# Electric linear actuator for adjustable furniture

## Who needs it
Makers of care beds, recliners and lifting furniture need an electric push rod that moves a hinged section and keeps it there. The price level is middle.

## What it must do
- Stroke: at least 90 mm
- Push 5000 N and pull 3000 N, along its axis only
- Speed: at least 4 mm/s unloaded and 2.5 mm/s at full push
- Stay in place with the power off, at full load, in both directions
- Stop by itself at both ends, and be able to drive back from there
- Duty: one full-load stroke out and back every 15 minutes

## What it connects to
- A control box with two wires: 24 V DC, polarity swapped to reverse, current limited to 4 A. The box doesn't know the actuator's position.
- Rear: a 10 mm pin through a fixed tongue 6 mm thick, which extends 20 mm past the pin
- Front: a parallel 10 mm pin across a yoke 24 mm wide inside, with its floor 15 mm past the pin

## Room and mass
- Closed pin spacing: 320 mm at most
- In the first 130 mm from the rear pin, measured from the push line: 140 mm to one side, 35 mm to the other, 30 mm up and 65 mm down
- Further forward, folding arms pass: stay within 45 mm of the push line (cable excepted)
- Mass: 2.3 kg at most

## Environment
Indoors, wiped and sprayed when cleaned: IP43.

## Volume and making
- 50,000 a year
- We are a drive maker with our own machining and assembly. Suppliers offer sheet metal, forging, plastics, springs, castings, powder metal, extrusions, electronics, heat treatment and plating.

**Design reasoning**

## What the loads ask

I size the load path for 6000 N push and 4000 N pull, above the brief's 5000 and 3000 N. Push governs, so it should run through metal wherever it can.

Full push at 2.5 mm/s is only 12.5 W of output. The difficulty is torque within 4 A, together with holding the load when the power is off. Easy lifting and self-locking pull against each other.

## Fitting a motor behind a short stroke

The motor is 63 mm across and 81 mm long.

| Choice | Option | Result |
|---|---|---|
| Motor | In line with the screw | 296 + 81 = 377 mm closed, over 320 |
| | Beside the tube | Reaches 19 + 63 = 82 mm where 45 is allowed |
| | **Square to the screw, by worm** | 296 mm closed; the bulk lies in the rear pocket |
| Screw | Tr12x2, one start | 2030 rpm / 30 × 2 mm = 2.3 mm/s unloaded, under 4 |
| | Ball screw | Drives back with 6000 × 4 / 2π × 0.9 = 3.4 N m; the brake face below holds 3.1 at friction 0.048 |
| | **Tr12x4, two starts** | 4.5 mm/s; needs a brake |
| End of stroke | Sensing in the control box | The box doesn't know the position |
| | **Switches inside** | Two wires are enough |

The closed length adds up from the rear pin: 29.3 mm to the housing, 73 to the safety nut, 10 of safety nut, 20 of drive nut, 140 of rod and 23.9 to the front pin, which makes 296 mm. The worm passes under the screw, because a motor above it would break the 30 mm limit.

## Lifting within the current

The worm gives 30:1 and the screw 4 mm a turn, so one motor turn moves the rod 0.133 mm. At a greased friction of 0.08 the screw passes 58% and the worm 64%. Then 6000 × 0.133 / 2π / 0.37 = 343 N mm. With the drag of brake spring, bearing and bush I estimate 379 N mm, against the motor's 370 at 3.6 A. So there is no reserve at 6000 N. At 5000 N the estimate is about 316 N mm and 3.1 A.

The wheel is acetal and the worm steel. The wheel's teeth are 2.2 mm thick at the pitch circle and the worm's thread 1.6 mm, which gives the weaker material the larger share.

## Holding without power

The screw's lead angle is 6.6° and the worm's 9°, so neither locks. A brake that uses the load itself does the holding.

- The push clamps a drum between the wheel's hub and the thrust bearing.
- In lifting, the drum turns with the hub, and a wrap spring slips on it.
- The other way, the spring locks the drum and the hub's face drags on it.

At friction 0.08 the screw drives back with 6000 × 5.5 mm × tan 1.9° = 1.1 N m. The face holds 0.08 × 6000 × 10.8 mm = 5.2 N m. Both scale with the load. Under pull the drum isn't clamped, and only friction in screw, worm and motor holds.

## Keeping 6000 N out of the plastic housing

Push runs through eye, rod, nut, screw shoulder, front bearing's inner ring, hub, drum, thrust bearing, rear plate and fork. The nut is the only plastic piece in it.

- Screw: 6000 N on the 9.4 mm relief behind the thread is 86 MPa, with 40 MPa of shear from the 6.6 N m that turns it.
- Rod: beside its M20x1.5 thread the wall is 1 mm, so 6000 / 66 mm² = 91 MPa.
- Buckling: the 22 × 18 mm rod alone, taken over the whole 396 mm, carries π² × 69,000 × 6346 / 396² = 28 kN. The screw's bare 123 mm is held by the front bearing at one end and by the nut in the tube at the other.
- Fork: two lugs 7.5 mm thick give 6000 / (2 × 7.5 × 10) = 40 MPa on the pin.
- Safety nut: with the acetal nut alone, stripped threads would drop a bed section with the person on it. So a finned steel nut runs on the screw right behind it. Its thread has 0.3 mm more play and carries nothing until the acetal has worn or given way by that much. Then the acetal body presses on its face with 23 MPa, and 6000 N shears its 7.3 mm of full thread with 48 MPa. Both nuts' threads start at the same place on the fins. Against pull it does nothing.

Pull returns through lock nut, hub, front bearing, housing and four plate screws. The upper two sit nearer the pull line and take 4000 × 33.9 / 51.8 / 2 = 1310 N each.

## Guiding the nut and ending the stroke

The nut's fins straddle three screw ports in the tube's bore, so the ports that take the cap's screws also stop the nut from turning. A square channel under the tube holds the switch board. A cam on the nut opens one switch at each end, 100 mm apart. A diode across each switch lets the motor back away. Should a switch fail, the safety nut meets the housing, or the drive nut a steel washer, 2 mm further on.

## Materials and processes at 50,000 a year

This volume pays for moulds, dies and an extrusion tool. In steel, tube, rod and plate would weigh 2.9 times as much at the same sections, and the mass allowance has only about 0.4 kg to spare.

| Piece | Material | Process | What it asks |
|---|---|---|---|
| Housing | PA6-GF30 | Moulded, bearing seat bored | 0.6° draft, 2.5 mm box walls |
| Rear plate | Aluminium A380 | Die cast, seat faced, pin hole drilled | Draft, pockets in the lugs |
| Outer tube | 6063-T6 | Extruded, sawn, tapped, anodised | One section, open ports |
| Rod | 6061-T6 | Drawn tube, threaded, anodised | Same thread at both ends |
| Rod eye | 11SMnPb30 | Turned, cross-drilled, chromed | Thread relief |
| Lead screw | C45 | Turned, thread cut and polished, keyseat milled | Thread run-out |
| Worm | C45 | Turned, hardened, ground, polished | Necks beside the thread |
| Wheel hub, stop washer | Sintered steel | Pressed and sintered | Straight walls |
| Safety nut | Sintered steel | Pressed and sintered, thread cut | Thread clocked to the fins |
| Worm wheel | Acetal | Moulded over the hub, hobbed | Notches in the hub |
| Brake drum | 16MnCr5 | Cold extruded, case hardened, ground | No undercut |
| Brake spring | Spring steel | Wound from rectangular wire, stress relieved | Gauged bore |
| Drive nut | Acetal | Moulded, threads cut | Slides for the spigot, screw thread clocked to the fins |
| Front cap | Acetal | Moulded, bore and groove turned | Stock in the bore |
| Tip guide | Acetal | Moulded | Draft |
| Three gaskets | Nitrile | Die-cut from 1 mm sheet | Squeezed to 0.8 mm |
| Switch board | FR4 | Etched, soldered | Tracks for the motor's current |

## What to buy

I buy the motor (wound on our worm shaft, with a thermal cut-out), a 51102 thrust bearing, a 3201-2RS front bearing, the worm's bronze bush, the switches, their two diodes, the moulded lead, the 22 × 1.5 O-ring and the fasteners.

## Order of assembly

1. Press bush and inserts into the housing.
2. Stack front bearing, key and wheel on the screw, tighten the lock nut, and insert from behind.
3. Run on the safety nut, then the drive nut, until they touch with their fins in line. If 0.7 mm stays between them, start one of them in the screw's other thread. Fit stop washer, tip guide and tip screw; screw on the rod.
4. Slide the tube, with its switch board, over the nut into the collar, and fix it with the cross screw. Lead the wires to the motor seat.
5. Fit drum, spring, thrust bearing, gasket and rear plate.
6. Fit cap and seal. Run the eye home, then turn it back by up to half a turn until the pin holes are parallel, and let the thread locker cure.
7. Connect the lead, wind the worm into the wheel and screw on the motor.

## Check against the brief

The model as drawn still lacks one piece that the actuator needs before release: the motor brake.

- **Stroke, 90 mm:** met, 100 mm between switch trips.
- **Push, 5000 N:** to be tested, because of the acetal nut: I estimate its lasting load at 4300 to 6400 N, so a long hold at full load has no proven margin. The low end falls short, so before release the nut needs longer threads, for which the closed spacing has 24 mm to spare, or a stronger plastic. The metal pieces worked out above stay below yield: 110 MPa combined in the screw against about 300, 91 in the rod against 240 and 40 in the fork against 160. If the nut's threads give way, the steel safety nut takes the full push alone after 0.3 mm; that catch is to be tested too.
- **Pull, 3000 N:** to be tested at the plate screws' threads in the nylon; 980 N on each upper screw.
- **Speed:** met on the motor's ordered ratings, 4.5 mm/s unloaded and about 3 mm/s at full push.
- **4 A:** to be tested. It is about 3.1 A at friction 0.08, but about 4 A at 0.11, and the motor brake's current comes on top. That would be too much, so either screw and worm must be shown to stay well under 0.11 when worn, or the motor must be wound for more torque per ampere, for which the unloaded speed leaves about a tenth.
- **Holding under push:** to be tested. The sums hold at friction 0.08. At 0.048 the spring is the limit, with about 2.5 N m against 2.2. Wound 0.05 mm looser, it gives about 2.0, which covers the 1.8 needed at 5000 N but not 6000 N; a tighter gauge or another coil would mend that.
- **Holding under pull:** missed. It is marginal at friction 0.05. A section that runs out by itself can trap someone, so before release the motor needs a brake that springs shut without power, holds 3000 N of pull, leaves the motor enough of the 4 A and opens even while that limit pulls the voltage down at starting.
- **Self-stopping and driving back:** met by the switches and the 5 A diodes beside them on the board. The hard stops rely on the box's current limit.
- **Duty:** to be tested. A cycle of about 66 s in 900 is 7%, and the motor is ordered for 10%. Wear of the wheel and the brake face is unproven, and the wheel's teeth, which take 6.6 N m / 19 mm = 350 N at 6000 N, have yet to be worked out for bending when warm.
- **Pins and brackets:** met. Holes are 10.2 mm, the fork slot is 8 mm at the pin with its floor 22.5 mm away, and the eye is 21.5 mm wide and ends 11.5 mm past its pin.
- **Closed spacing, 320 mm:** met, 296 mm, of which the safety nut takes 10.
- **Rear pocket:** met without the motor brake, which must still be shown to fit in the 17.5 mm left beyond the motor. The actuator takes 122.5 mm to the motor side, 31.5 to the other, 24.3 up and 55 down.
- **Forward zone, 45 mm:** met, 40 mm at the collar's foot.
- **Mass, 2.3 kg:** about 1.9 kg estimated without the motor brake, to be weighed with it.
- **IP43:** to be tested.
- **Price level:** not costed.

design.py (build123d, millimetres) builds the pieces and their assembly, and ends with product, the parts list, where each made piece names the folder of its shop programs. Its other words: bodies: what moves as one, the first standing still; joins: how the copies of a body hold; joints: a tree, each at 0 in the pose drawn; holds_by: the pair that keeps a setting, or hand, or load; stops: copies that meet at the end of a range; couples: gears, screws, belts and cables; followers: pushed along until they touch; cables: drawn only; order: each copy with the way it comes from, and how far; show: about six seconds of the product at work; stands: false if it is held, hung or bolted down; mounted: what a wall, door or bench holds; in_place: wound, tied or threaded where it sits; carries: the load of its use; yearly: how many are made in a year; spec: the ratings, loads, sizes and flows of such a product; lead: screwed in along its way. Part 1 of 2:

FILE: design.py
"""Right-angle linear actuator: 24 V, 100 mm stroke, 6000 N push."""

from functools import cache
from math import acos, asin, atan, copysign, cos, degrees, pi, radians, sin, tan

from build123d import *


# Pieces on the screw's axis are drawn with z forward from the housing's rear face, y up and x toward the motor.
STROKE, OVERRUN = 100, 2  # the switches trip 2 mm before the hard stops
PIN_D = 10.2  # for 10 mm clevis pins
DRAFT, CAST_DRAFT = 0.6, 2
WALL = 2.5
UP = (Align.CENTER, Align.CENTER, Align.MIN)

# Worm gear, 30 : 1, right-handed; the wheel's teeth are short and thickened, and the worm's thin thread gives the backlash
MODULE, TEETH, PRESSURE, SHIFT, THICKEN = 1.25, 30, 20, 0.1, 0.09
WORM_PITCH_D, WORM_D, WORM_ROOT_D, WHEEL_D, WHEEL_W = 8, 10, 5.5, 40, 12
HELIX = degrees(asin(MODULE / WORM_PITCH_D))
WORM_LEAD = pi * MODULE / cos(radians(HELIX))
WHEEL_PITCH_D = TEETH * WORM_LEAD / pi
CENTRES = (WHEEL_PITCH_D + WORM_PITCH_D) / 2
WORM_GROOVE, WORM_HALF, WORM_NECK, WORM_TIP, WORM_JOURNAL_D, WORM_JOURNAL_L = 1.5, 10, 15, -28, 4.96, 7.5
SHAFT_D, SHAFT_END = 8, 117  # the worm is cut on the motor's shaft
BUSH_BORE, BUSH_D, BUSH_L, BUSH_AT, BUSH_SEAT_D = 5, 8, 8, -29, 7.9  # the worm's shoulder keeps the bush in its seat
HUB_D, HUB_L, HUB_PILOT_L, CORE_D, CORE_W, CORE_NOTCHES, NOTCH_D = 19, 14, 2.5, 29.4, 7, 12, 2
KEY_W, KEY_L, KEY_SEAT = 4, 14, 2.5  # parallel key DIN 6885 A

# Housing
BOX_L, BOX_HALF, BOX_BELOW = 71, 23.5, 39.5
NEAR_CHAMFER, FAR_CHAMFER, LOW_CHAMFER = 6.5, 2.5, 4
COLLAR_END, COLLAR_R, COLLAR_HALF, COLLAR_BELOW = 107.5, 22.3, 12.2, 38.3
SLOT_X, SLOT_W, SLOT_DEPTH, SLOT_START = -18.5, 3, 2.2, 12
DIMPLE_D, DIMPLE_DEPTH, DIMPLE_Y, DIMPLES_AT = 5.5, 1.5, -32.5, (87, 101.5)
COLLAR_SCREW_D, COLLAR_SCREW_AT, COLLAR_SCREW_Y, COLLAR_SCREW_SEAT = 3, 89, -21.5, 11.9
SOCKET_PLAY, SOCKET_RIB = 0.15, 1.2
WORM_AT = 37
RING_R, RING_END = 32, 37.2
RING_BORE = 58.2  # the motor's spigot centres on ribs in it, in line with the worm's bush
AXIS = CENTRES + RING_R  # height of the screw's axis
PLATE_SCREWS = [(x, y) for y in (17.9, -33.9) for x in (17.9, -17.9)]
BOSS_R, PILOT_D, PILOT_L, ROOM_R = 3.5, 3.2, 28.5, 22.4
CORINGS, CORING_FLOOR, CORING_H, CORING_SPAN = ((1, -33.7), (-1, -33.7), (-1, 17.8)), 16.4, 3.4, (30.5, 65.4)  # side and height
WORM_HOLE_D, WIRE_HOLE_D, WIRE_HOLE_AT, WIRE_WINDOW = 11.5, 8, (-14, 0), (12, 12)
SUMP_W, SUMP_H = 17, 7
INSERT_D, INSERT_L, CLEAR_D = 5, 8, 4.5
PORT_AT, PORT_W, PORT_FLANGE = (-RING_R, -9, 29.5), 7, 1.2  # cable entry, beside the motor screw's boss

# Bearings: a 51102 thrust bearing in the rear plate takes the push, a 3201 in the housing the pull and the side load
REAR_BORE, REAR_D, REAR_W, BEARING_BORE, FRONT_D, FRONT_W = 15, 28, 9, 12, 32, 15.9
HUB_AT, KEY_AT = WORM_AT - HUB_L / 2, WORM_AT - 0.5
FRONT_AT, LOCK_AT = HUB_AT + HUB_L, HUB_AT - HUB_PILOT_L
SHOULDER_AT = FRONT_AT + FRONT_W
END_FLOAT, STOP_WALL = 0.3, 4  # the rear plate seats on the housing and leaves the bearings unclamped
SEAT_END = SHOULDER_AT + END_FLOAT

# Load brake. The push clamps the drum between the hub and the thrust bearing. Lifting, the drum turns with the hub and
# the wrap spring slips; the other way the spring locks the drum, and the hub's face drags on it in proportion to the load.
DRUM_D, DRUM_L, DRUM_BORE, DRUM_DEPTH, DRUM_NOSE = 24, 21, HUB_D + 0.1, 16.5, (REAR_BORE, 2.5)
DRUM_AT = HUB_AT - DRUM_L
REAR_AT = DRUM_AT - REAR_W
BRAKE_WIRE, BRAKE_WIDTH, BRAKE_EDGE = 2.2, 2, 0.4  # rectangular wire: across the drum, along it, and its edges' radius
BRAKE_COILS, BRAKE_PITCH, BRAKE_BEND, BRAKE_LEG, BRAKE_START = 8, 2.35, 3, 3, 1.2  # wound right-handed, from its leg
BRAKE_GRIP = 0.25  # its free bore is so much under the drum, and is gauged to 0.05
BRAKE_R = (DRUM_D + BRAKE_WIRE) / 2

# Lead screw, Tr12x4 (P2) to DIN 103, with two starts; cut and polished in place of rolled
SCREW_D, PITCH, STARTS, SCREW_ROOT_D, NUT_BORE, NUT_ROOT_D, THREAD_GROOVE, FLANKS = 12, 2, 2, 9.5, 10, 12.5, 0.66, 30
LEAD = PITCH * STARTS
SCREW_START, LOCK_D, LOCK_RELIEF_D, LOCK_RELIEF_W, JOURNAL_D, SHOULDER_D = 14.5, 10, 7.8, 2.5, 12.01, 15
SCREW_CENTRE, WORM_CENTRE = 2.5, 1.8  # depth of the 60 degree centre holes
JOURNAL_AT, RELIEF_AT, THREAD_AT = LOCK_AT + 1, SHOULDER_AT + 3, SHOULDER_AT + 10

# Drive nut, whose spigot screws into the rod, and the steel stop on the screw's tip
# The nut's threads are cut after moulding, in place of an unscrewing core
NUT_L, NUT_BODY_L, NUT_R, NUT_RIM_R = 36, 20, 9, 12.3
FIN_T, FIN_PLAY = 3, 0.2
CAM_AT, CAM_W, CAM_RAMP = 16.5, 3, 30
SAFETY_AT, SAFETY_L, SAFETY_PLAY = BOX_L + OVERRUN, 10, 0.3  # steel nut behind the drive nut, and its thread's added play
NUT_AT = SAFETY_AT + SAFETY_L
THREAD_SINK = (NUT_ROOT_D - NUT_BORE) / 2
SCREW_END = NUT_AT + NUT_L + STROKE + OVERRUN
STOP_D, STOP_T, STOP_L, STOP_BOSS_D, GUIDE_D, GUIDE_L, TIP_TAP, TIP_TAP_L = 17.2, 4, 6.2, 11, 17.6, 2, 6, 13

# Outer tube and front cap
TUBE_END, TUBE_R, TUBE_WALL, CHANNEL_HALF, CHANNEL_BELOW = 229, 19, 1.6, 9, 30
CHANNEL_IN, PORT_R, PORT_D, PORT_RIB = 6, 16, 2.4, 4.8
PORT_ANGLES = (90, 210, 330)
TUBE_BORE_R = TUBE_R - TUBE_WALL
CAP_T, CAP_RIM, CAP_RECESS_W, CAP_RECESS = 3, 0.3, 6, 1
SLEEVE_R, SLEEVE_L, CAP_BORE, SEAL_CORD, SEAL_GROOVE_D, SEAL_GROOVE_W, SEAL_AT = 13.3, 5, 22.2, 1.5, 24.5, 2, 0.7
GASKET_T, GASKET_GAP = 1, 0.8  # the flat gaskets, free and squeezed
CAP_AT = TUBE_END + GASKET_GAP

# Rod and eye
ROD_D, ROD_END, EYE_D, EYE_L, EYE_HOLE_AT, EYE_ROUND, EYE_SINK_D, ROD_CHAMFER = 22, 243, 21.5, 35, 23.5, 2.5, 14, 0.5
ROD_BORE, ROD_THREAD_D, ROD_PITCH, ROD_THREAD_L, ROD_CORE_L, THREAD_RELIEF = 18, 20, 1.5, 17, 20, (18, 2.5)  # M20x1.5 at both ends
EYE_THREAD_L, EYE_RECESS = 13, (13, 5)  # the recess clears the tip screw
EYE_GAP = ROD_PITCH / 4  # the eye is run home, then turned back by up to half a turn until its hole lies parallel to the fork's
ROD_AT = NUT_AT + NUT_BODY_L
ROD_L = ROD_END - ROD_AT

# Rear plate
PLATE_T, PLATE_RIM, PLATE_ROUND = 4.5, 0.8, 1.2
FORK_AT, FORK_R, FORK_HALF, FORK_GAP, FORK_FLOOR, FORK_ROUND = 28.5, 12, 11.5, 8, 1.5, 2
POCKET_R, POCKET_W, POCKET_ARC, POCKET_DEPTH, POCKETS = 8.3, 1.6, 34, 2, 6
SPIGOT_R, SPIGOT_L, PLATE_SEAT_D, RIB_T, RIB_H, RIB_X, GASKET_WEB = 18.5, 21, REAR_D + 0.4, 3, 12, 10.5, 3.05
PLATE_SCREW_D, PLATE_SCREW_L, PLATE_HEAD_D, PLATE_HOLE_D = 3.5, 32, 6.8, 3.9  # countersunk
PLATE_SEAT = REAR_AT + GASKET_GAP

# Motor, drawn with z outward from the screw's axis
MOTOR_D, MOTOR_END, LID_T, LID_BOSS_D, LID_BOSS_H, BOLT_R = 63, 119, 2.5, 25, 3.5, 25.5
MOTOR_AT = RING_END + GASKET_GAP
SPIGOT_D, MOTOR_FACE, ARMATURE_D, TERMINALS = 58, MOTOR_AT - 3, 12, ((-17, 10), (-11, 14))

# Switch board, drawn with x forward from its rear edge
BOARD_AT, BOARD_W, BOARD_T, BOARD_Y = BOX_L + 0.2, 14.8, 1.6, -26.2
BOARD_L = TUBE_END - BOARD_AT - 0.2
SWITCH, SWITCH_PINS, SWITCH_HOLE = (19.8, 6.4, 9.5), (-8, 0.8, 8), 1.3  # subminiature, pins COM, NO, NC
BUTTON_AT, BUTTON_D, BUTTON_ROUND, BUTTON_H = -2.5, 2.4, 1, 2.6  # long-overtravel plunger: it can go in flush
BUTTON_TRIP, BUTTON_TRAVEL = 0.8, 1.6  # where it trips, and how far the cam's crest presses it
CAM_R = -(BOARD_Y + BOARD_T + SWITCH[2] + BUTTON_H - BUTTON_TRAVEL)
CAM_END = NUT_BODY_L - (CAM_R - NUT_RIM_R) / tan(radians(CAM_RAMP))
TRIP_RUN = (BUTTON_TRAVEL - BUTTON_TRIP) / tan(radians(CAM_RAMP)) + BUTTON_D / 2 - BUTTON_ROUND * (1 - tan(radians(CAM_RAMP / 2)))  # from trip to crest
SWITCH_WAYS = (1, -1)  # the front switch is turned end for end
SWITCHES_AT = [NUT_AT + crest - way * (TRIP_RUN + BUTTON_AT) - BOARD_AT for crest, way in zip((CAM_AT, CAM_END + STROKE), SWITCH_WAYS)]
DIODES_AT, DIODE_PITCH, DIODE_HOLE = (44, 88), 15.24, 1.6  # DO-201AD, from the cathode
DIODE_D, DIODE_L, DIODE_WIRE = 5.3, 9, 1.3
WIRE_PADS, WIRE_PAD_HOLE = [(x, y) for x in (2.4, 6.2) for y in (-2.4, 2.4)], 1.25

# Lead; a control box, sold apart, feeds it 24 V of either polarity and limits the current
CABLE_D, RELIEF_L, PLUG, PLUG_PIN_L, PLUG_PIN_GAP = 5, 15, (29, 15, 9), 10, 6.5
GROMMET, SPLICE, SPLICES_AT = (11, 4.4, 1.2), (5.5, 14), ((-14, -14, 28), (-14, -20.5, 28))  # in the motor seat
COIL_TURN, PLUG_AT, TIE_AT = -47, (-143, -91, 10), (-177, -52, 9)
COIL = [(-104, -21, 15), (-126, -11, 8), (-144, -12, 3.5), (-157, -22, 2.5), (-168, -37, 2.5), (-175, -63, 2.5), (-168, -88, 2.5),
        (-155, -110, 2.5), (-140, -118, 2.5), (-124, -111, 2.5), (-114, -93, 2.5), (-122, -68, 2.5), (-142, -56, 4), (-175, -50, 11.5),
        (-190, -25, 11), (-206, -2, 9), (-221, 14, 6), (-234, 15, 3), (-230, 3, 2.5), (-196, -27, 4), (-175, -50, 6.5), (-162, -66, 4),
        (-153, -84, 3), (-148, -106, 7.5), (-136, -119, 7.5), (-116, -121, 6), (-101, -112, 4), (-93, -95, 3), (-101, -82, 5),
        (-120, -77, 8), (-144, -77, 12), (-163, -68, 14.5), (-179, -54, 11.5), (-195, -30, 13), (-212, -12, 12), (-226, -2, 9),
        (-236, -2, 5), (-231, -10, 2.5), (-209, -28, 2.5), (-179, -54, 6.5), (-158, -74, 9)]


def slope(length, angle=DRAFT):
    return length * tan(radians(angle))


def motor_plane(out):
    """The plane square to the motor's axis, in the housing's coordinates."""
    return Plane((out, -CENTRES, WORM_AT), x_dir=(0, 0, -1), z_dir=(1, 0, 0))


def box_outline(grow=0):
    with BuildSketch() as outline:
        with Locations((0, BOX_HALF)):
            Rectangle(2 * BOX_HALF, BOX_HALF + BOX_BELOW, align=(Align.CENTER, Align.MAX))
        chamfer(outline.vertices().group_by(Axis.Y)[-1].sort_by(Axis.X)[-1], NEAR_CHAMFER)
        chamfer(outline.vertices().group_by(Axis.Y)[-1].sort_by(Axis.X)[0], FAR_CHAMFER)
        chamfer(outline.vertices().group_by(Axis.Y)[0], LOW_CHAMFER)
        if grow:
            offset(amount=grow, kind=Kind.INTERSECTION)
        fillet(outline.vertices(), 1)
    return outline.sketch


def corner_blocks(radius):
    """A block round each of the plate's screws, reaching out past the box's corner."""
    with BuildSketch() as blocks:
        with Locations(*[(x + copysign(10 - radius, x), y + copysign(10 - radius, y)) for x, y in PLATE_SCREWS]):
            RectangleRounded(20, 20, radius)
    return blocks.sketch


def keyhole(radius, half, below, corner=1):
    with BuildSketch() as outline:
        Circle(radius)
        Rectangle(2 * half, below, align=(Align.CENTER, Align.MAX))
        fillet(outline.vertices().filter_by(lambda v: v.Y < -1), corner)
    return outline.sketch


def tube_outline(grow=0):
    return keyhole(TUBE_R + grow, CHANNEL_HALF + grow, CHANNEL_BELOW + grow)


def port_places():
    return PolarLocations(PORT_R, len(PORT_ANGLES), PORT_ANGLES[0])


def turned(points):
    """A solid of revolution about z from (diameter, z) corners."""
    with BuildPart() as solid:
        with BuildSketch(Plane.XZ):
            Polygon(*[(d / 2, z) for d, z in points], align=None)
        revolve(axis=Axis.Z)
    return solid.part


def ring(bore, outside, length):
    return turned([(bore, 0), (outside, 0), (outside, length), (bore, length)])


def thread_turn(root_d, mouth_d, root_w, flanks, lead):
    """One right-handed turn of a trapezoidal groove that starts on +x at z = 0."""
    mouth_w = root_w + slope(abs(mouth_d - root_d), flanks / 2)
    with BuildPart() as turn:
        with BuildLine():
            Helix(lead, lead, root_d / 2)
        with BuildSketch(Plane.XZ):
            Polygon((root_d / 2, -root_w / 2), (mouth_d / 2, -mouth_w / 2), (mouth_d / 2, mouth_w / 2), (root_d / 2, root_w / 2), align=None)
        sweep(is_frenet=True)
    return turn.part


def ring_back():
    """All that lies on the motor's side of the drafted back of the motor seat."""
    with BuildPart() as side:
        with Locations(Location((BOX_HALF - WALL - slope(BOX_L), 0, 0), (0, DRAFT, 0))):
            Box(100, 300, 400, align=(Align.MIN, Align.CENTER, Align.CENTER))
    return side.part


def seat_outline(radius, port_x):
    """The motor seat's round, squared off where the cable enters."""
    with BuildSketch() as outline:
        Circle(radius)
        Rectangle(-port_x, radius / 2, align=(Align.MAX, Align.MAX))
    return outline.sketch


def motor_seat():
    """The ring that carries the motor, on the motor's axis."""
    port_x, port_y, port_z = PORT_AT
    with BuildPart() as seat:
        with BuildSketch(Plane.XY.offset(RING_END)):
            add(seat_outline(RING_R - slope(RING_END - BOX_HALF + 2 * WALL), port_x + 0.3))
        extrude(amount=BOX_HALF - 2 * WALL - RING_END, taper=-DRAFT)
        with Locations((0, 0, BOX_HALF)):
            Cone(RING_BORE / 2, RING_BORE / 2 + slope(RING_END - BOX_HALF), RING_END - BOX_HALF, align=UP, mode=Mode.SUBTRACT)
        with BuildSketch(Plane.XY.offset(RING_END)):  # ribs that centre the motor's spigot and set its gasket's squeeze
            with PolarLocations(SPIGOT_D / 2 - 0.5, 4, 45):
                Rectangle(3, SOCKET_RIB)
        extrude(amount=BOX_HALF - RING_END, taper=-DRAFT)
        with Locations((0, 0, MOTOR_FACE)):
            Cylinder(SPIGOT_D / 2 - 0.03, RING_END, align=UP, mode=Mode.SUBTRACT)
        with BuildSketch(Plane.XY.offset(port_z - PORT_W / 2)):
            with Locations((port_x, port_y)):
                Rectangle(12, PORT_W)
        extrude(amount=20, taper=-DRAFT, mode=Mode.SUBTRACT)
        with Locations((BOLT_R, 0, BOX_HALF - 1), (-BOLT_R, 0, BOX_HALF - 1)):
            Cone(4.7, 4.5, MOTOR_FACE - BOX_HALF + 1, align=UP)
        with Locations((BOLT_R, 0, MOTOR_FACE), (-BOLT_R, 0, MOTOR_FACE)):
            Hole(INSERT_D / 2, INSERT_L + 1)
        with Locations((BOLT_R, 0, BOX_HALF - 0.5), (-BOLT_R, 0, BOX_HALF - 0.5)):
            Cone(2.1, 2.2, MOTOR_FACE - BOX_HALF, align=UP, mode=Mode.SUBTRACT)
    return seat.part

@cache
def housing_moulding():
    floor, collar_l = BOX_L - WALL, COLLAR_END - BOX_L
    box, room, collar = box_outline(), box_outline(-WALL) - (corner_blocks(BOSS_R) - Circle(ROOM_R)), keyhole(COLLAR_R, COLLAR_HALF, COLLAR_BELOW)
    seat = motor_plane(0) * motor_seat() & ring_back()
    with BuildPart() as housing:
        extrude(box, BOX_L, taper=DRAFT)
        add(seat)
        with BuildSketch(Plane.XY.offset(BOX_L)):
            add(collar)
        extrude(amount=collar_l, taper=DRAFT)
        with Locations(motor_plane(BUSH_AT - WALL)):  # boss for the worm's bush
            Cone(BUSH_D / 2 + WALL, BUSH_D / 2 + WALL + 0.2, 10, align=UP)
        # Gear room with its screw bosses, the ribbed bearing seat and the wall that stops the nut
        extrude(room, floor, taper=DRAFT, mode=Mode.SUBTRACT)
        with BuildSketch(Plane.XY.offset(FRONT_AT)):
            Circle(FRONT_D / 2 + WALL)
            with PolarLocations(FRONT_D / 2, 3, 0, 270):
                Rectangle(BOX_HALF - FRONT_D / 2 - WALL, 1.8, align=(Align.MIN, Align.CENTER))
        extrude(amount=floor - FRONT_AT, taper=-DRAFT)
        add(turned([(0, FRONT_AT), (FRONT_D - 0.4, FRONT_AT), (FRONT_D - 0.8, SEAT_END), (FRONT_D - 4, SEAT_END), (FRONT_D - 4.2, BOX_L - STOP_WALL),
                    (SCREW_D + 1.6, BOX_L - STOP_WALL), (SCREW_D + 1.5, BOX_L), (0, BOX_L)]), mode=Mode.SUBTRACT)
        with Locations(*PLATE_SCREWS):
            Cone(PILOT_D / 2, PILOT_D / 2 - slope(PILOT_L), PILOT_L, align=UP, mode=Mode.SUBTRACT)
        # Socket for the tube, and the way for the wires under it
        add(socket(), mode=Mode.SUBTRACT)
        add(sump(), mode=Mode.SUBTRACT)
        add(passages(), mode=Mode.SUBTRACT)
        for side, y in CORINGS:  # pockets that thin the corner blocks
            with BuildSketch(Plane((side * CORING_FLOOR, y, sum(CORING_SPAN) / 2), x_dir=(0, 0, 1), z_dir=(side, 0, 0))):
                SlotOverall(CORING_SPAN[1] - CORING_SPAN[0], CORING_H)
            extrude(amount=RING_END - CORING_FLOOR, taper=-DRAFT, mode=Mode.SUBTRACT)
        # Slot along the far upper edge
        with BuildSketch(Plane.XY.offset(BOX_L)):
            with Locations((SLOT_X, BOX_HALF)):
                Rectangle(SLOT_W, 2 * SLOT_DEPTH)
        extrude(amount=SLOT_START - BOX_L, taper=DRAFT, mode=Mode.SUBTRACT)
        # Recesses in the collar's foot, and the seat of the collar screw
        for side in (1, -1):
            for at in DIMPLES_AT:
                with Locations(Plane((side * (COLLAR_HALF - DIMPLE_DEPTH), DIMPLE_Y, at), z_dir=(side, 0, 0))):
                    Cone(DIMPLE_D / 2 - 0.3, DIMPLE_D / 2 + 0.2, 2, align=UP, mode=Mode.SUBTRACT)
        with Locations(Plane((COLLAR_SCREW_SEAT, COLLAR_SCREW_Y, COLLAR_SCREW_AT), z_dir=(1, 0, 0))):
            Cone(3.1, 3.3, 6, align=UP, mode=Mode.SUBTRACT)
            Hole(COLLAR_SCREW_D / 2 + 0.2, 4)
    return housing.part


def make_housing():
    moulding = housing_moulding()
    with BuildPart() as housing:
        add(moulding)
        with Locations((0, 0, FRONT_AT)):
            Cylinder(FRONT_D / 2, SEAT_END - FRONT_AT, align=UP, mode=Mode.SUBTRACT)
    return housing.part


def socket():
    """The collar's drafted bore, less three straight crush ribs that keep the tube from rocking."""
    wide, snug, depth = tube_outline(SOCKET_PLAY), tube_outline(-0.04), COLLAR_END - BOX_L
    with BuildPart() as bore:
        extrude(wide, depth, taper=-DRAFT)
        with BuildSketch():
            with port_places():
                Rectangle(TUBE_R, SOCKET_RIB)
        extrude(amount=depth, taper=DRAFT, mode=Mode.SUBTRACT)
        extrude(snug, depth)
    return Pos(0, 0, BOX_L) * bore.part

def sump():
    """The hollow of the collar's foot and its window into the gear room."""
    with BuildPart() as hollow:
        with BuildSketch(Plane.XY.offset(BOX_L - WALL)):
            with Locations((0, WALL - COLLAR_BELOW)):
                Rectangle(SUMP_W, SUMP_H, align=(Align.CENTER, Align.MIN))
        extrude(amount=COLLAR_END - BOX_L, taper=DRAFT)
        with BuildSketch(Plane.XY.offset(BOX_L - WALL)):
            with Locations((0, BOARD_Y)):
                Rectangle(*WIRE_WINDOW)
        extrude(amount=WALL, taper=DRAFT)
    return hollow.part


def passages():
    """From the motor seat: the worm's way across to the seat of its bush, and a hole for the wires."""
    inside = BOX_HALF - 2 * WALL
    worm = turned([(0, BUSH_AT), (BUSH_SEAT_D, BUSH_AT), (BUSH_SEAT_D, BUSH_AT + BUSH_L), (BUSH_D + 0.4, BUSH_AT + BUSH_L + 1),
                   (WORM_HOLE_D, inside), (WORM_HOLE_D + 0.2, BOX_HALF + 1), (0, BOX_HALF + 1)])
    with BuildPart() as holes:
        with Locations(motor_plane(0)):
            add(worm)
            with Locations((*WIRE_HOLE_AT, inside)):
                Cone(WIRE_HOLE_D / 2, WIRE_HOLE_D / 2 + 0.1, 2 * WALL + 1, align=UP)
    return holes.part


def fork():
    """The two lugs, on the plate's rear face at z = 0."""
    reach, lean = FORK_AT - PLATE_T, radians(CAST_DRAFT)
    with BuildPart() as lugs:
        with BuildSketch(Plane.YZ):
            with BuildLine():
                y, z, root = FORK_R * cos(lean), -reach - FORK_R * sin(lean), FORK_R / cos(lean) + slope(reach, CAST_DRAFT)
                Polyline((-y, z), (-root, 0), (root, 0), (y, z))
                ThreePointArc((y, z), (0, -reach - FORK_R), (-y, z))
            make_face()
        extrude(amount=2 * FORK_HALF, both=True)
        with BuildSketch(Plane.XY.offset(-reach - FORK_R - 1)):
            Rectangle(2 * (FORK_HALF - slope(FORK_R + 1, 1)), 4 * FORK_R)
        extrude(amount=2 * FORK_AT, taper=-1, mode=Mode.INTERSECT)
        fillet([e for e in lugs.edges() if abs(e.center().X) > FORK_HALF - 1 and e.center().Z < -1], FORK_ROUND)
        with BuildSketch(Plane.XY.offset(-FORK_FLOOR)):
            Rectangle(FORK_GAP - 2 * slope(reach - FORK_FLOOR, 1), 4 * FORK_R)
        extrude(amount=-2 * FORK_AT, taper=-1, mode=Mode.SUBTRACT)
    return lugs.part


def fork_pocket():
    """One of the curved pockets round the pin hole."""
    with BuildPart() as pocket:
        with BuildSketch():
            with BuildLine() as middle:
                CenterArc((0, 0), POCKET_R, -POCKET_ARC / 2, POCKET_ARC)
            SlotArc(middle.wire(), POCKET_W)
        extrude(amount=2 * POCKET_DEPTH, taper=-5)
    return pocket.part


@cache
def plate_casting():
    """The rear plate as cast; z = 0 is its face toward the housing."""
    outline, pads, lugs, pocket = box_outline(PLATE_RIM), box_outline() & corner_blocks(1.7), fork(), fork_pocket()
    inside, sink, leg = BOX_HALF - WALL - 0.15, (PLATE_HEAD_D - PLATE_HOLE_D) / 2, DRUM_AT + GASKET_GAP + BRAKE_START
    with BuildPart() as plate:
        extrude(outline, -PLATE_T, taper=CAST_DRAFT)
        fillet(plate.edges().group_by(Axis.Z)[0], PLATE_ROUND)
        with Locations((0, 0, -PLATE_T)):
            add(lugs)
        fillet([e for e in plate.edges().filter_by_position(Axis.Z, -PLATE_T, -PLATE_T) if e.center().length < 2 * FORK_R - 4], 1)
        for side in (1, -1):
            with Locations(Plane((side * (FORK_HALF - POCKET_DEPTH), 0, -FORK_AT), x_dir=(0, 1, 0), z_dir=(side, 0, 0))), PolarLocations(0, POCKETS):
                add(pocket, mode=Mode.SUBTRACT)
        # Corner pads that set the gasket's squeeze, the spigot that holds the thrust bearing and shrouds the brake spring, and ribs that stiffen and centre it
        extrude(pads, GASKET_GAP, dir=(0, 0, 1))
        Cone(SPIGOT_R, SPIGOT_R - slope(SPIGOT_L, CAST_DRAFT), SPIGOT_L, align=UP)
        with BuildSketch():
            Rectangle(2 * inside, RIB_T)
            with Locations((RIB_X, inside), (-RIB_X, inside)):
                Rectangle(RIB_T, 2 * inside + BOX_BELOW - BOX_HALF, align=(Align.CENTER, Align.MAX))
        extrude(amount=RIB_H, taper=CAST_DRAFT)
        add(turned([(0, 0), (REAR_BORE - 1, 0), (REAR_BORE, PLATE_SEAT + 0.3), (PLATE_SEAT_D + 0.2, PLATE_SEAT + 0.3), (PLATE_SEAT_D + 1, SPIGOT_L), (0, SPIGOT_L)]), mode=Mode.SUBTRACT)
        with BuildSketch(Plane.XY.offset(leg - BRAKE_WIDTH / 2 - 0.2)):  # notch for the brake spring's leg
            with Locations((-BRAKE_BEND, -SPIGOT_R + 2)):
                Rectangle(BRAKE_WIRE + 0.2, 8)
            with Locations((1 - BRAKE_BEND, -BRAKE_R - 1)):
                RegularPolygon(1.6, 4)
        extrude(amount=SPIGOT_L, taper=-CAST_DRAFT, mode=Mode.SUBTRACT)
        with Locations(*[(x, y, -PLATE_T) for x, y in PLATE_SCREWS]):
            add(turned([(0, 0), (PLATE_HEAD_D, 0), (PLATE_HOLE_D, sink), (PLATE_HOLE_D + 0.4, PLATE_T + GASKET_GAP), (0, PLATE_T + GASKET_GAP)]), mode=Mode.SUBTRACT)
    return plate.part


def make_rear_plate():
    casting = plate_casting()
    with BuildPart() as plate:
        add(casting)
        with Locations((0, 0, PLATE_SEAT)):  # the front bearing guides the screw, so this washer has room to centre itself
            Cylinder(PLATE_SEAT_D / 2, SPIGOT_L, align=UP, mode=Mode.SUBTRACT)
        with Locations(Plane.YZ):
            with Locations((0, -FORK_AT)):
                Cylinder(PIN_D / 2, 4 * FORK_HALF, mode=Mode.SUBTRACT)
    return plate.part


def make_gasket():
    """Drawn unsqueezed. It runs inside the plate's screws, so that their holes don't pass it by."""
    outline = box_outline(GASKET_WEB - WALL) - corner_blocks(PLATE_HOLE_D / 2)
    window = box_outline(-WALL) - corner_blocks(PLATE_HOLE_D / 2 + GASKET_WEB)
    with BuildPart() as gasket:
        extrude(outline - window, GASKET_T, dir=(0, 0, 1))
    return gasket.part


def make_motor_gasket():
    """Drawn unsqueezed. It lies round the motor's spigot, on the seat's rim and the strain relief's neck."""
    return ring(SPIGOT_D, MOTOR_D, GASKET_T)


def tube_section():
    outline, bore = tube_outline(), keyhole(TUBE_BORE_R, CHANNEL_IN, CHANNEL_BELOW - TUBE_WALL, 0.5)
    with BuildSketch() as section:
        add(outline)
        add(bore, mode=Mode.SUBTRACT)
        with Locations((0, BOARD_Y + BOARD_T / 2 + 0.1)):  # grooves for the switch board
            RectangleRounded(BOARD_W + 0.4, BOARD_T + 0.3, 0.3, mode=Mode.SUBTRACT)
        with port_places():  # screw ports, which also key the nut
            RectangleRounded(PORT_RIB - 0.2, PORT_RIB, 0.8)
            Circle(PORT_D / 2, mode=Mode.SUBTRACT)
            Rectangle(PORT_RIB, PORT_D / 2, align=(Align.MAX, Align.CENTER), mode=Mode.SUBTRACT)
    return section.sketch


def make_outer_tube():
    section = tube_section()
    with BuildPart() as tube:
        extrude(section, TUBE_END - BOX_L)
        with Locations(Plane((CHANNEL_HALF, COLLAR_SCREW_Y, COLLAR_SCREW_AT - BOX_L), z_dir=(1, 0, 0))):
            Hole(COLLAR_SCREW_D / 2, CHANNEL_HALF - CHANNEL_IN + 1)  # M3
    return tube.part


def fins():
    """Three pairs of fins that run in the tube's bore, a fin on each side of a screw port."""
    with BuildSketch() as section:
        with PolarLocations(NUT_ROOT_D / 2, len(PORT_ANGLES), PORT_ANGLES[0]), GridLocations(0, PORT_RIB + 2 * FIN_PLAY + FIN_T, 1, 2):
            Rectangle(TUBE_R, FIN_T, align=(Align.MIN, Align.CENTER))
        Circle(TUBE_BORE_R - FIN_PLAY, mode=Mode.INTERSECT)
    return section.sketch


@cache
def cap_moulding():
    """The front cap as moulded; z = 0 bears on its gasket."""
    outline, ribs = tube_outline(CAP_RIM), fins()
    with BuildPart() as cap:
        extrude(outline, CAP_T, taper=CAST_DRAFT)
        with Locations((0, 0, -SLEEVE_L)):  # guide sleeve
            Cone(SLEEVE_R, SLEEVE_R + slope(SLEEVE_L), SLEEVE_L, align=UP)
        extrude(ribs, -SLEEVE_L, taper=DRAFT)
        with Locations((0, 0, -SLEEVE_L)):
            Cone(CAP_BORE / 2 - 0.3, CAP_BORE / 2 - 0.5, SLEEVE_L + CAP_T, align=UP, mode=Mode.SUBTRACT)
        with port_places():
            Cone(1.6, 1.65, CAP_T, align=UP, mode=Mode.SUBTRACT)
        with BuildSketch(Plane.XY.offset(CAP_T - CAP_RECESS)):  # the screws' heads lie in recesses that open to the rim
            with port_places(), Locations((CAP_RECESS_W / 2, 0)):
                SlotCenterToCenter(CAP_RECESS_W, CAP_RECESS_W)
        extrude(amount=CAP_RECESS, mode=Mode.SUBTRACT)
    return cap.part


def make_front_cap():
    moulding = cap_moulding()
    with BuildPart() as cap:
        add(moulding)
        Hole(CAP_BORE / 2)
        with Locations((0, 0, SEAL_AT)):  # groove for the O-ring 22 x 1.5
            Cylinder(SEAL_GROOVE_D / 2, SEAL_GROOVE_W, mode=Mode.SUBTRACT)
    return cap.part


def make_cap_gasket():
    """Drawn unsqueezed. It closes the tube's end round the cap's sleeve and grips the shanks of the cap's screws."""
    outline, ribs = tube_outline(CAP_RIM), fins()
    with BuildPart() as gasket:
        with BuildSketch():
            add(outline)
            add(ribs, mode=Mode.SUBTRACT)
            Circle(SLEEVE_R + 0.1, mode=Mode.SUBTRACT)
            with port_places():
                Circle(PORT_D / 2, mode=Mode.SUBTRACT)
        extrude(amount=GASKET_T)
    return gasket.part


def switch_cam():
    """The keel under the nut: its rear ramp works the rear switch and its front ramp the front one."""
    run = (CAM_R - NUT_R + 0.5) / tan(radians(CAM_RAMP))
    with BuildPart() as cam:
        with BuildSketch(Plane.XY.offset(CAM_AT)):
            Rectangle(CAM_W, 2 * CAM_R, align=(Align.CENTER, Align.MAX))
        extrude(amount=CAM_AT, both=True, taper=DRAFT)
        add(turned([(0, CAM_AT - run), (2 * NUT_R - 1, CAM_AT - run), (2 * CAM_R, CAM_AT), (2 * CAM_R, CAM_END), (2 * NUT_RIM_R, NUT_BODY_L), (0, NUT_BODY_L)]), mode=Mode.INTERSECT)
    return cam.part


@cache
def nut_moulding():
    """The drive nut as moulded; its walls lean away from the rear face of its flange."""
    ribs, cam, (relief_d, relief_w) = fins().faces(), switch_cam(), THREAD_RELIEF
    with BuildPart() as nut:
        add(turned([(0, 0), (2 * NUT_R, 0), (2 * (NUT_R + slope(CAM_AT)), CAM_AT), (2 * NUT_RIM_R, CAM_AT), (2 * NUT_RIM_R - 0.1, NUT_BODY_L),
                    (relief_d, NUT_BODY_L), (relief_d, NUT_BODY_L + relief_w), (ROD_THREAD_D, NUT_BODY_L + relief_w), (ROD_THREAD_D, NUT_L - 1), (ROD_THREAD_D - 2, NUT_L), (0, NUT_L)]))
        for rib in ribs:
            for length in (NUT_BODY_L - CAM_AT, -CAM_AT):
                extrude(Pos(0, 0, CAM_AT) * rib, length, taper=DRAFT)
        add(cam)
        add(turned([(0, 0), (NUT_ROOT_D + 0.2, 0), (NUT_BORE - 0.8, THREAD_SINK + 0.5), (NUT_BORE - 0.15, NUT_L), (0, NUT_L)]), mode=Mode.SUBTRACT)
    return nut.part


@cache
def make_drive_nut():
    """The rod's thread grips the spigot round the screw's thread, so that the plastic between them is only sheared."""
    moulding, groove = nut_moulding(), thread_turn(NUT_ROOT_D, NUT_BORE - 0.4, THREAD_GROOVE, FLANKS, LEAD)
    first = (THREAD_AT + PITCH / 2 - NUT_AT) % PITCH - LEAD - PITCH
    with BuildPart() as nut:
        add(moulding)
        Hole(NUT_BORE / 2)
        for turn in range((NUT_L + LEAD) // PITCH + 2):
            add(Pos(0, 0, first + turn * PITCH) * groove, mode=Mode.SUBTRACT)
    return nut.part


@cache
def make_lead_screw():
    rise, relief_d, groove = (SCREW_D - SCREW_ROOT_D) / 2, SCREW_ROOT_D - 0.1, thread_turn(SCREW_ROOT_D, SCREW_D + 0.4, THREAD_GROOVE, FLANKS, LEAD)
    blank = turned([(0, SCREW_START + SCREW_CENTRE), (2 * slope(SCREW_CENTRE, 30), SCREW_START), (LOCK_D - 2, SCREW_START), (LOCK_D, SCREW_START + 1), (LOCK_D, JOURNAL_AT - LOCK_RELIEF_W),
                    (LOCK_RELIEF_D, JOURNAL_AT - LOCK_RELIEF_W), (LOCK_RELIEF_D, JOURNAL_AT), (JOURNAL_D - 1, JOURNAL_AT), (JOURNAL_D, JOURNAL_AT + 0.5),
                    (JOURNAL_D, SHOULDER_AT), (SHOULDER_D, SHOULDER_AT), (SHOULDER_D, RELIEF_AT), (relief_d, RELIEF_AT), (relief_d, THREAD_AT), (SCREW_D, THREAD_AT),
                    (SCREW_D, SCREW_END - rise), (relief_d, SCREW_END), (0, SCREW_END)])
    with BuildPart() as screw:
        add(blank)
        for turn in range(-STARTS, int((SCREW_END - THREAD_AT) / PITCH) + 2):
            add(Pos(0, 0, THREAD_AT + turn * PITCH) * groove, mode=Mode.SUBTRACT)
        with BuildSketch(Plane((BEARING_BORE / 2 - KEY_SEAT, 0, KEY_AT), x_dir=(0, 0, 1), z_dir=(1, 0, 0))):
            SlotOverall(KEY_L, KEY_W)
        extrude(amount=KEY_W, mode=Mode.SUBTRACT)
        with Locations((0, 0, SCREW_END)):
            Hole(TIP_TAP / 2, TIP_TAP_L)  # M6
            Hole(2.5, TIP_TAP_L + 3)
    return screw.part


def make_safety_nut():
    """Its groove is widened toward the front, so that it takes the push only when the drive nut's thread has worn or given way."""
    ribs, groove = fins(), thread_turn(NUT_ROOT_D, NUT_BORE - 0.4, THREAD_GROOVE + SAFETY_PLAY, FLANKS, LEAD)
    mouth_d, sink = NUT_ROOT_D + 0.2, THREAD_SINK + 0.1
    bore = turned([(0, 0), (mouth_d, 0), (NUT_BORE, sink), (NUT_BORE, SAFETY_L - sink), (mouth_d, SAFETY_L), (0, SAFETY_L)])
    first = (THREAD_AT + PITCH / 2 - SAFETY_AT) % PITCH - LEAD - PITCH + SAFETY_PLAY / 2
    with BuildPart() as nut:
        with BuildSketch():
            add(ribs)
            Circle(TUBE_BORE_R - 3 * FIN_PLAY, mode=Mode.INTERSECT)  # the drive nut's fins guide, these only keep it from turning
            Circle(NUT_R)
        extrude(amount=SAFETY_L)
        add(bore, mode=Mode.SUBTRACT)
        for turn in range((SAFETY_L + LEAD) // PITCH + 2):
            add(Pos(0, 0, first + turn * PITCH) * groove, mode=Mode.SUBTRACT)
    return nut.part


def make_stop_washer():
    """Its flange meets the nut's flat end, and its boss leads that force past the tip guide to the tip screw."""
    return turned([(TIP_TAP + 0.1, 0), (STOP_D, 0), (STOP_D, STOP_T), (STOP_BOSS_D, STOP_T), (STOP_BOSS_D, STOP_L), (TIP_TAP + 0.1, STOP_L)])


def make_tip_guide():
    return turned([(STOP_BOSS_D + 0.3, 0), (GUIDE_D, 0), (GUIDE_D - 0.1, GUIDE_L - 0.5), (GUIDE_D - 1, GUIDE_L), (STOP_BOSS_D + 0.2, GUIDE_L)])


def make_rod():
    core_d = ROD_THREAD_D - ROD_PITCH
    end = [(ROD_BORE, ROD_CORE_L + 0.5), (core_d, ROD_CORE_L), (core_d, ROD_THREAD_L), (ROD_THREAD_D, ROD_THREAD_L), (ROD_THREAD_D, 0)]
    return turned(end + [(ROD_D, 0), (ROD_D, ROD_L - ROD_CHAMFER), (ROD_D - 2 * ROD_CHAMFER, ROD_L)] + [(d, ROD_L - z) for d, z in reversed(end)])

def make_rod_eye():
    (relief_d, relief_w), (recess_d, recess_l) = THREAD_RELIEF, EYE_RECESS
    blank = turned([(0, recess_l - EYE_THREAD_L), (recess_d, recess_l - EYE_THREAD_L), (recess_d, -EYE_THREAD_L), (ROD_THREAD_D - 2, -EYE_THREAD_L), (ROD_THREAD_D, 1 - EYE_THREAD_L),
                    (ROD_THREAD_D, -relief_w), (relief_d, -relief_w), (relief_d, 0), (EYE_D - 0.6, 0), (EYE_D, 0.3), (EYE_D, EYE_L), (0, EYE_L)])
    with BuildPart() as eye:
        add(blank)
        fillet(eye.edges().sort_by(Axis.Z)[-1], EYE_ROUND)
        with Locations(*[Plane((side * EYE_D / 2, 0, EYE_HOLE_AT), z_dir=(side, 0, 0)) for side in (1, -1)]):
            CounterSinkHole(PIN_D / 2, EYE_SINK_D / 2, EYE_D / 2 + 1, 90)
    return eye.part


def make_brake_drum():
    """A cup round the lock nut. Its rim runs on the hub's pilot and face, and its nose carries the thrust bearing's shaft washer."""
    (nose_d, nose_l), floor = DRUM_NOSE, DRUM_L - DRUM_DEPTH
    blank = turned([(0, -nose_l), (nose_d - 1, -nose_l), (nose_d, 0.5 - nose_l), (nose_d, 0), (DRUM_D - 1, 0), (DRUM_D, 0.5), (DRUM_D, DRUM_L),
                    (DRUM_BORE, DRUM_L), (DRUM_BORE, floor + 1), (DRUM_BORE - 2, floor), (0, floor)])
    with BuildPart() as drum:
        add(blank)
        fillet(drum.edges().filter_by(GeomType.CIRCLE).filter_by_position(Axis.Z, 0, 0).sort_by(SortBy.RADIUS)[0], 0.3)
    return drum.part


def make_brake_spring():
    """Drawn as it sits on the drum; its leg lies at z = 0 and points to +x."""
    with BuildPart() as spring:
        with BuildLine():
            Helix(BRAKE_PITCH, BRAKE_COILS * BRAKE_PITCH, BRAKE_R)
        with BuildSketch(Plane.XZ.shift_origin((BRAKE_R, 0, 0))) as section:
            RectangleRounded(BRAKE_WIRE, BRAKE_WIDTH, BRAKE_EDGE)
        sweep(is_frenet=True)
        with BuildLine():
            bend = JernArc((BRAKE_R, 0), (0, -1), BRAKE_BEND, 90)
            Line(bend @ 1, bend @ 1 + (BRAKE_LEG, 0))
        sweep(section.sketch)
    return spring.part


def hub_bore():
    with BuildSketch() as bore:
        Circle(BEARING_BORE / 2 + 0.03)
        Rectangle(BEARING_BORE / 2 - KEY_SEAT + KEY_W + 0.3, KEY_W + 0.05, align=(Align.MIN, Align.CENTER))
    return bore.sketch


def hub_core():
    with BuildSketch() as core:
        Circle(CORE_D / 2)
        with PolarLocations(CORE_D / 2, CORE_NOTCHES, 15):
            Circle(NOTCH_D / 2, mode=Mode.SUBTRACT)
    return core.sketch


@cache
def make_wheel_hub():
    """The oil-filled steel core of the wheel, which also carries the thrust; its rear face is the brake's."""
    core, bore = hub_core(), hub_bore()
    with BuildPart() as hub:
        with Locations((0, 0, -HUB_L / 2 - HUB_PILOT_L)):
            Cylinder(HUB_D / 2, HUB_L + HUB_PILOT_L, align=UP)
        with Locations((0, 0, -HUB_L / 2)):
            Cylinder(DRUM_D / 2, HUB_L / 2, align=UP)
        extrude(core, CORE_W / 2, both=True)
        extrude(bore, HUB_L, both=True, mode=Mode.SUBTRACT)
    return hub.part


@cache
def wheel_moulding():
    hub, half = make_wheel_hub(), turned([(HUB_D, 0), (WHEEL_D, 0), (WHEEL_D - 2 * slope(WHEEL_W / 2), WHEEL_W / 2), (HUB_D, WHEEL_W / 2)])
    with BuildPart() as wheel:
        add(half)
        mirror(about=Plane.XY)
        with Locations((0, 0, 0.1 - HUB_L / 2)):  # a rim that keeps the brake spring off the hub
            Cone(CORE_D / 2 - 0.5, CORE_D / 2, (HUB_L - WHEEL_W) / 2, align=UP)
            Cylinder(DRUM_D / 2, 1, align=UP, mode=Mode.SUBTRACT)
        add(hub, mode=Mode.SUBTRACT)
    return wheel.part


@cache
def make_worm_wheel():
    """Its slanted teeth are hobbed, in place of a mould whose cavity turns"""
    pitch_r, root_r, lean = WHEEL_PITCH_D / 2, WHEEL_PITCH_D / 2 - (1.25 - SHIFT) * MODULE, atan(tan(radians(PRESSURE)) / cos(radians(HELIX)))
    base_r, twist = pitch_r * cos(lean), degrees(slope(WHEEL_W + 2, HELIX) / pitch_r)
    involute = lambda angle: tan(angle) - angle
    half_gap = lambda r: (WORM_LEAD / 2 - THICKEN - 2 * SHIFT * MODULE * tan(lean)) / WHEEL_PITCH_D + involute(acos(min(base_r / r, 1))) - involute(lean)
    flank = [(r * sin(half_gap(r)), -r * cos(half_gap(r))) for r in (root_r + k * 0.45 * MODULE for k in range(6))]
    other, moulding = [(-x, y) for x, y in flank], wheel_moulding()
    with BuildSketch() as gap:
        with BuildLine():
            Spline(flank)
            Line(flank[-1], other[-1])
            Spline(other)
            Line(other[0], flank[0])
        make_face()
    cutter = Solid.extrude_linear_with_rotation(gap.face(), (0, 0, 0), (0, 0, WHEEL_W + 2), twist)
    with BuildPart() as wheel:
        add(moulding)
        with Locations((0, 0, -WHEEL_W / 2 - 1)), PolarLocations(0, TEETH, -twist / 2):
            add(cutter, mode=Mode.SUBTRACT)
    return wheel.part

@cache
def make_worm():
    neck_d, shoulder, centre_d = WORM_ROOT_D - 0.1, WORM_TIP + WORM_JOURNAL_L, 2 * slope(WORM_CENTRE, 30)
    groove = thread_turn(WORM_ROOT_D, WORM_D + 0.2, WORM_GROOVE, 2 * PRESSURE, WORM_LEAD)
    blank = turned([(0, WORM_TIP + WORM_CENTRE), (centre_d, WORM_TIP), (WORM_JOURNAL_D - 1, WORM_TIP), (WORM_JOURNAL_D, WORM_TIP + 0.5), (WORM_JOURNAL_D, shoulder), (neck_d, shoulder),
                    (neck_d, -WORM_HALF - 2), (WORM_D, -WORM_HALF), (WORM_D, WORM_HALF), (neck_d, WORM_HALF), (neck_d, WORM_NECK), (SHAFT_D, WORM_NECK),
                    (SHAFT_D, SHAFT_END - 0.5), (SHAFT_D - 1, SHAFT_END), (centre_d, SHAFT_END), (0, SHAFT_END - WORM_CENTRE)])
    with BuildPart() as worm:
        add(blank)
        for turn in range(-4, 3):
            add(Pos(0, 0, (turn + 0.25) * WORM_LEAD) * groove, mode=Mode.SUBTRACT)
    return worm.part


def make_switch_board():
    with BuildPart() as board:
        with BuildSketch():
            Rectangle(BOARD_L, BOARD_W, align=(Align.MIN, Align.CENTER))
            with Locations(*[(at + way * pin, 0) for at, way in zip(SWITCHES_AT, SWITCH_WAYS) for pin in SWITCH_PINS]):
                Circle(SWITCH_HOLE / 2, mode=Mode.SUBTRACT)
            with Locations(*[(at + pin, 0) for at in DIODES_AT for pin in (0, DIODE_PITCH)]):
                Circle(DIODE_HOLE / 2, mode=Mode.SUBTRACT)
            with Locations(*WIRE_PADS):
                Circle(WIRE_PAD_HOLE / 2, mode=Mode.SUBTRACT)
        extrude(amount=BOARD_T)
    return board.part


# Bought parts


def make_bearing_outer(inner_d, d, width):
    """The outer ring with its balls and sunken shields."""
    return turned([(inner_d + 0.2, 0.3), (d - 6, 0.3), (d - 6, 0), (d, 0), (d, width), (d - 6, width), (d - 6, width - 0.3), (inner_d + 0.2, width - 0.3)])


def make_thrust_washer():
    """The thrust bearing's shaft washer."""
    return turned([(REAR_BORE + 0.6, 0), (REAR_D, 0), (REAR_D, -REAR_W / 3), (REAR_BORE, -REAR_W / 3), (REAR_BORE, -0.3)])


def make_thrust_race():
    """The thrust bearing's housing washer, with its balls and cage."""
    return turned([(REAR_BORE + 1, 0), (REAR_D, 0), (REAR_D, REAR_W / 3), (REAR_D - 2, REAR_W / 3), (REAR_D - 2, 2 * REAR_W / 3), (REAR_BORE + 1, 2 * REAR_W / 3)])


def make_plate_screw():
    d, length = PLATE_SCREW_D, PLATE_SCREW_L
    with BuildPart() as screw:
        add(turned([(0, -length), (0.8, -length), (d, 3 - length), (d, (d - PLATE_HEAD_D) / 2), (PLATE_HEAD_D, 0), (0, 0)]))
        with BuildSketch():
            Rectangle(d, d / 5)
            Rectangle(d / 5, d)
        extrude(amount=-1.3, mode=Mode.SUBTRACT)
    return screw.part


def make_screw(d, length, head_d, head_h, point=0.5):
    """A pan-head screw with a cross recess."""
    blank = turned([(0, -length), (max(d - 2 * point, 0.6), -length), (d, point - length), (d, 0), (head_d, 0), (head_d, head_h), (0, head_h)])
    with BuildPart() as screw:
        add(blank)
        fillet(screw.edges().sort_by(Axis.Z)[-1], 0.55 * head_h)
        with BuildSketch(Plane.XY.offset(head_h)):
            Rectangle(head_d / 2, d / 5)
            Rectangle(d / 5, head_d / 2)
        extrude(amount=-head_h / 2, mode=Mode.SUBTRACT)
    return screw.part


def make_lock_nut():
    with BuildPart() as nut:
        with BuildSketch():
            RegularPolygon(8, 6, major_radius=False)
        extrude(amount=8.4)
        with Locations((0, 0, 8.4)):
            Cone(7.5, 6.4, 3, align=UP)
        Hole(LOCK_D / 2)
    return nut.part


def make_key():
    with BuildPart() as key:
        with BuildSketch(Plane((BEARING_BORE / 2 - KEY_SEAT, 0, 0), x_dir=(0, 0, 1), z_dir=(1, 0, 0))):
            SlotOverall(KEY_L, KEY_W)
        extrude(amount=KEY_W)
    return key.part


def make_motor():
    """The steel can with its end shield and bearing boss."""
    lid_at, lid_d, top = MOTOR_END - LID_T, MOTOR_D - 0.6, MOTOR_END + LID_BOSS_H
    can = turned([(ARMATURE_D + 0.1, MOTOR_FACE), (SPIGOT_D, MOTOR_FACE), (SPIGOT_D, MOTOR_AT), (MOTOR_D, MOTOR_AT), (MOTOR_D, lid_at - 0.4), (lid_d - 0.6, lid_at - 0.4), (lid_d - 0.6, lid_at),
                  (lid_d, lid_at), (lid_d, MOTOR_END), (LID_BOSS_D, MOTOR_END), (LID_BOSS_D, top), (0, top), (0, SHAFT_END + 0.5), (ARMATURE_D + 0.1, SHAFT_END + 0.5)])
    with BuildPart() as motor:
        add(can)
        rims = motor.edges().filter_by(GeomType.CIRCLE)
        fillet([rims.filter_by_position(Axis.Z, z, z).sort_by(SortBy.RADIUS)[-1] for z in (MOTOR_END, top)], 1)
        with Locations((BOLT_R, 0), (-BOLT_R, 0)):
            Hole(CLEAR_D / 2, MOTOR_END)
        with Locations(*[(x, y, MOTOR_FACE - 2) for x, y in TERMINALS]):
            Box(2.8, 0.5, 4)
    return motor.part


def make_grommet():
    (d, bore, flange), wall = GROMMET, WALL + slope(BOX_L)
    return turned([(bore, flange), (d, flange), (d, 0), (WIRE_HOLE_D + 0.3, 0), (WIRE_HOLE_D + 0.3, -wall), (d, -wall), (WIRE_HOLE_D, -wall - flange), (bore, -wall - flange)])


def make_splice():
    d, length = SPLICE
    return turned([(0, 5), (d - 1, 5), (d - 1, 0), (d, 0), (d, 6), (d - 2, 8), (d - 2, length), (0, length)])


def make_switch():
    with BuildPart() as switch:
        Box(*SWITCH, align=UP)
        with Locations(*[(pin, 0, -BOARD_T - 1) for pin in SWITCH_PINS]):
            Box(0.9, 0.5, BOARD_T + 1, align=UP)
        with Locations((BUTTON_AT, 0, SWITCH[2])):
            Hole(BUTTON_D / 2 + 0.05, 5)
    return switch.part


def make_button():
    with BuildPart() as button:
        with Locations((BUTTON_AT, 0, SWITCH[2] + BUTTON_H - 5)):
            Cylinder(BUTTON_D / 2, 5, align=UP)
        fillet(button.edges().sort_by(Axis.Z)[-1], BUTTON_ROUND)
    return button.part


def make_diode():
    """It lies on the board, with its cathode's wire at x = 0."""
    with BuildPart() as diode:
        with Locations(Location((DIODE_PITCH / 2, 0, DIODE_D / 2), (0, 90, 0))):
            Cylinder(DIODE_D / 2, DIODE_L)
            Cylinder(DIODE_WIRE / 2 - 0.05, DIODE_PITCH)
        with Locations((0, 0, -BOARD_T - 1), (DIODE_PITCH, 0, -BOARD_T - 1)):
            Cylinder(DIODE_WIRE / 2, BOARD_T + 1 + (DIODE_D + DIODE_WIRE) / 2, align=UP)
    return diode.part
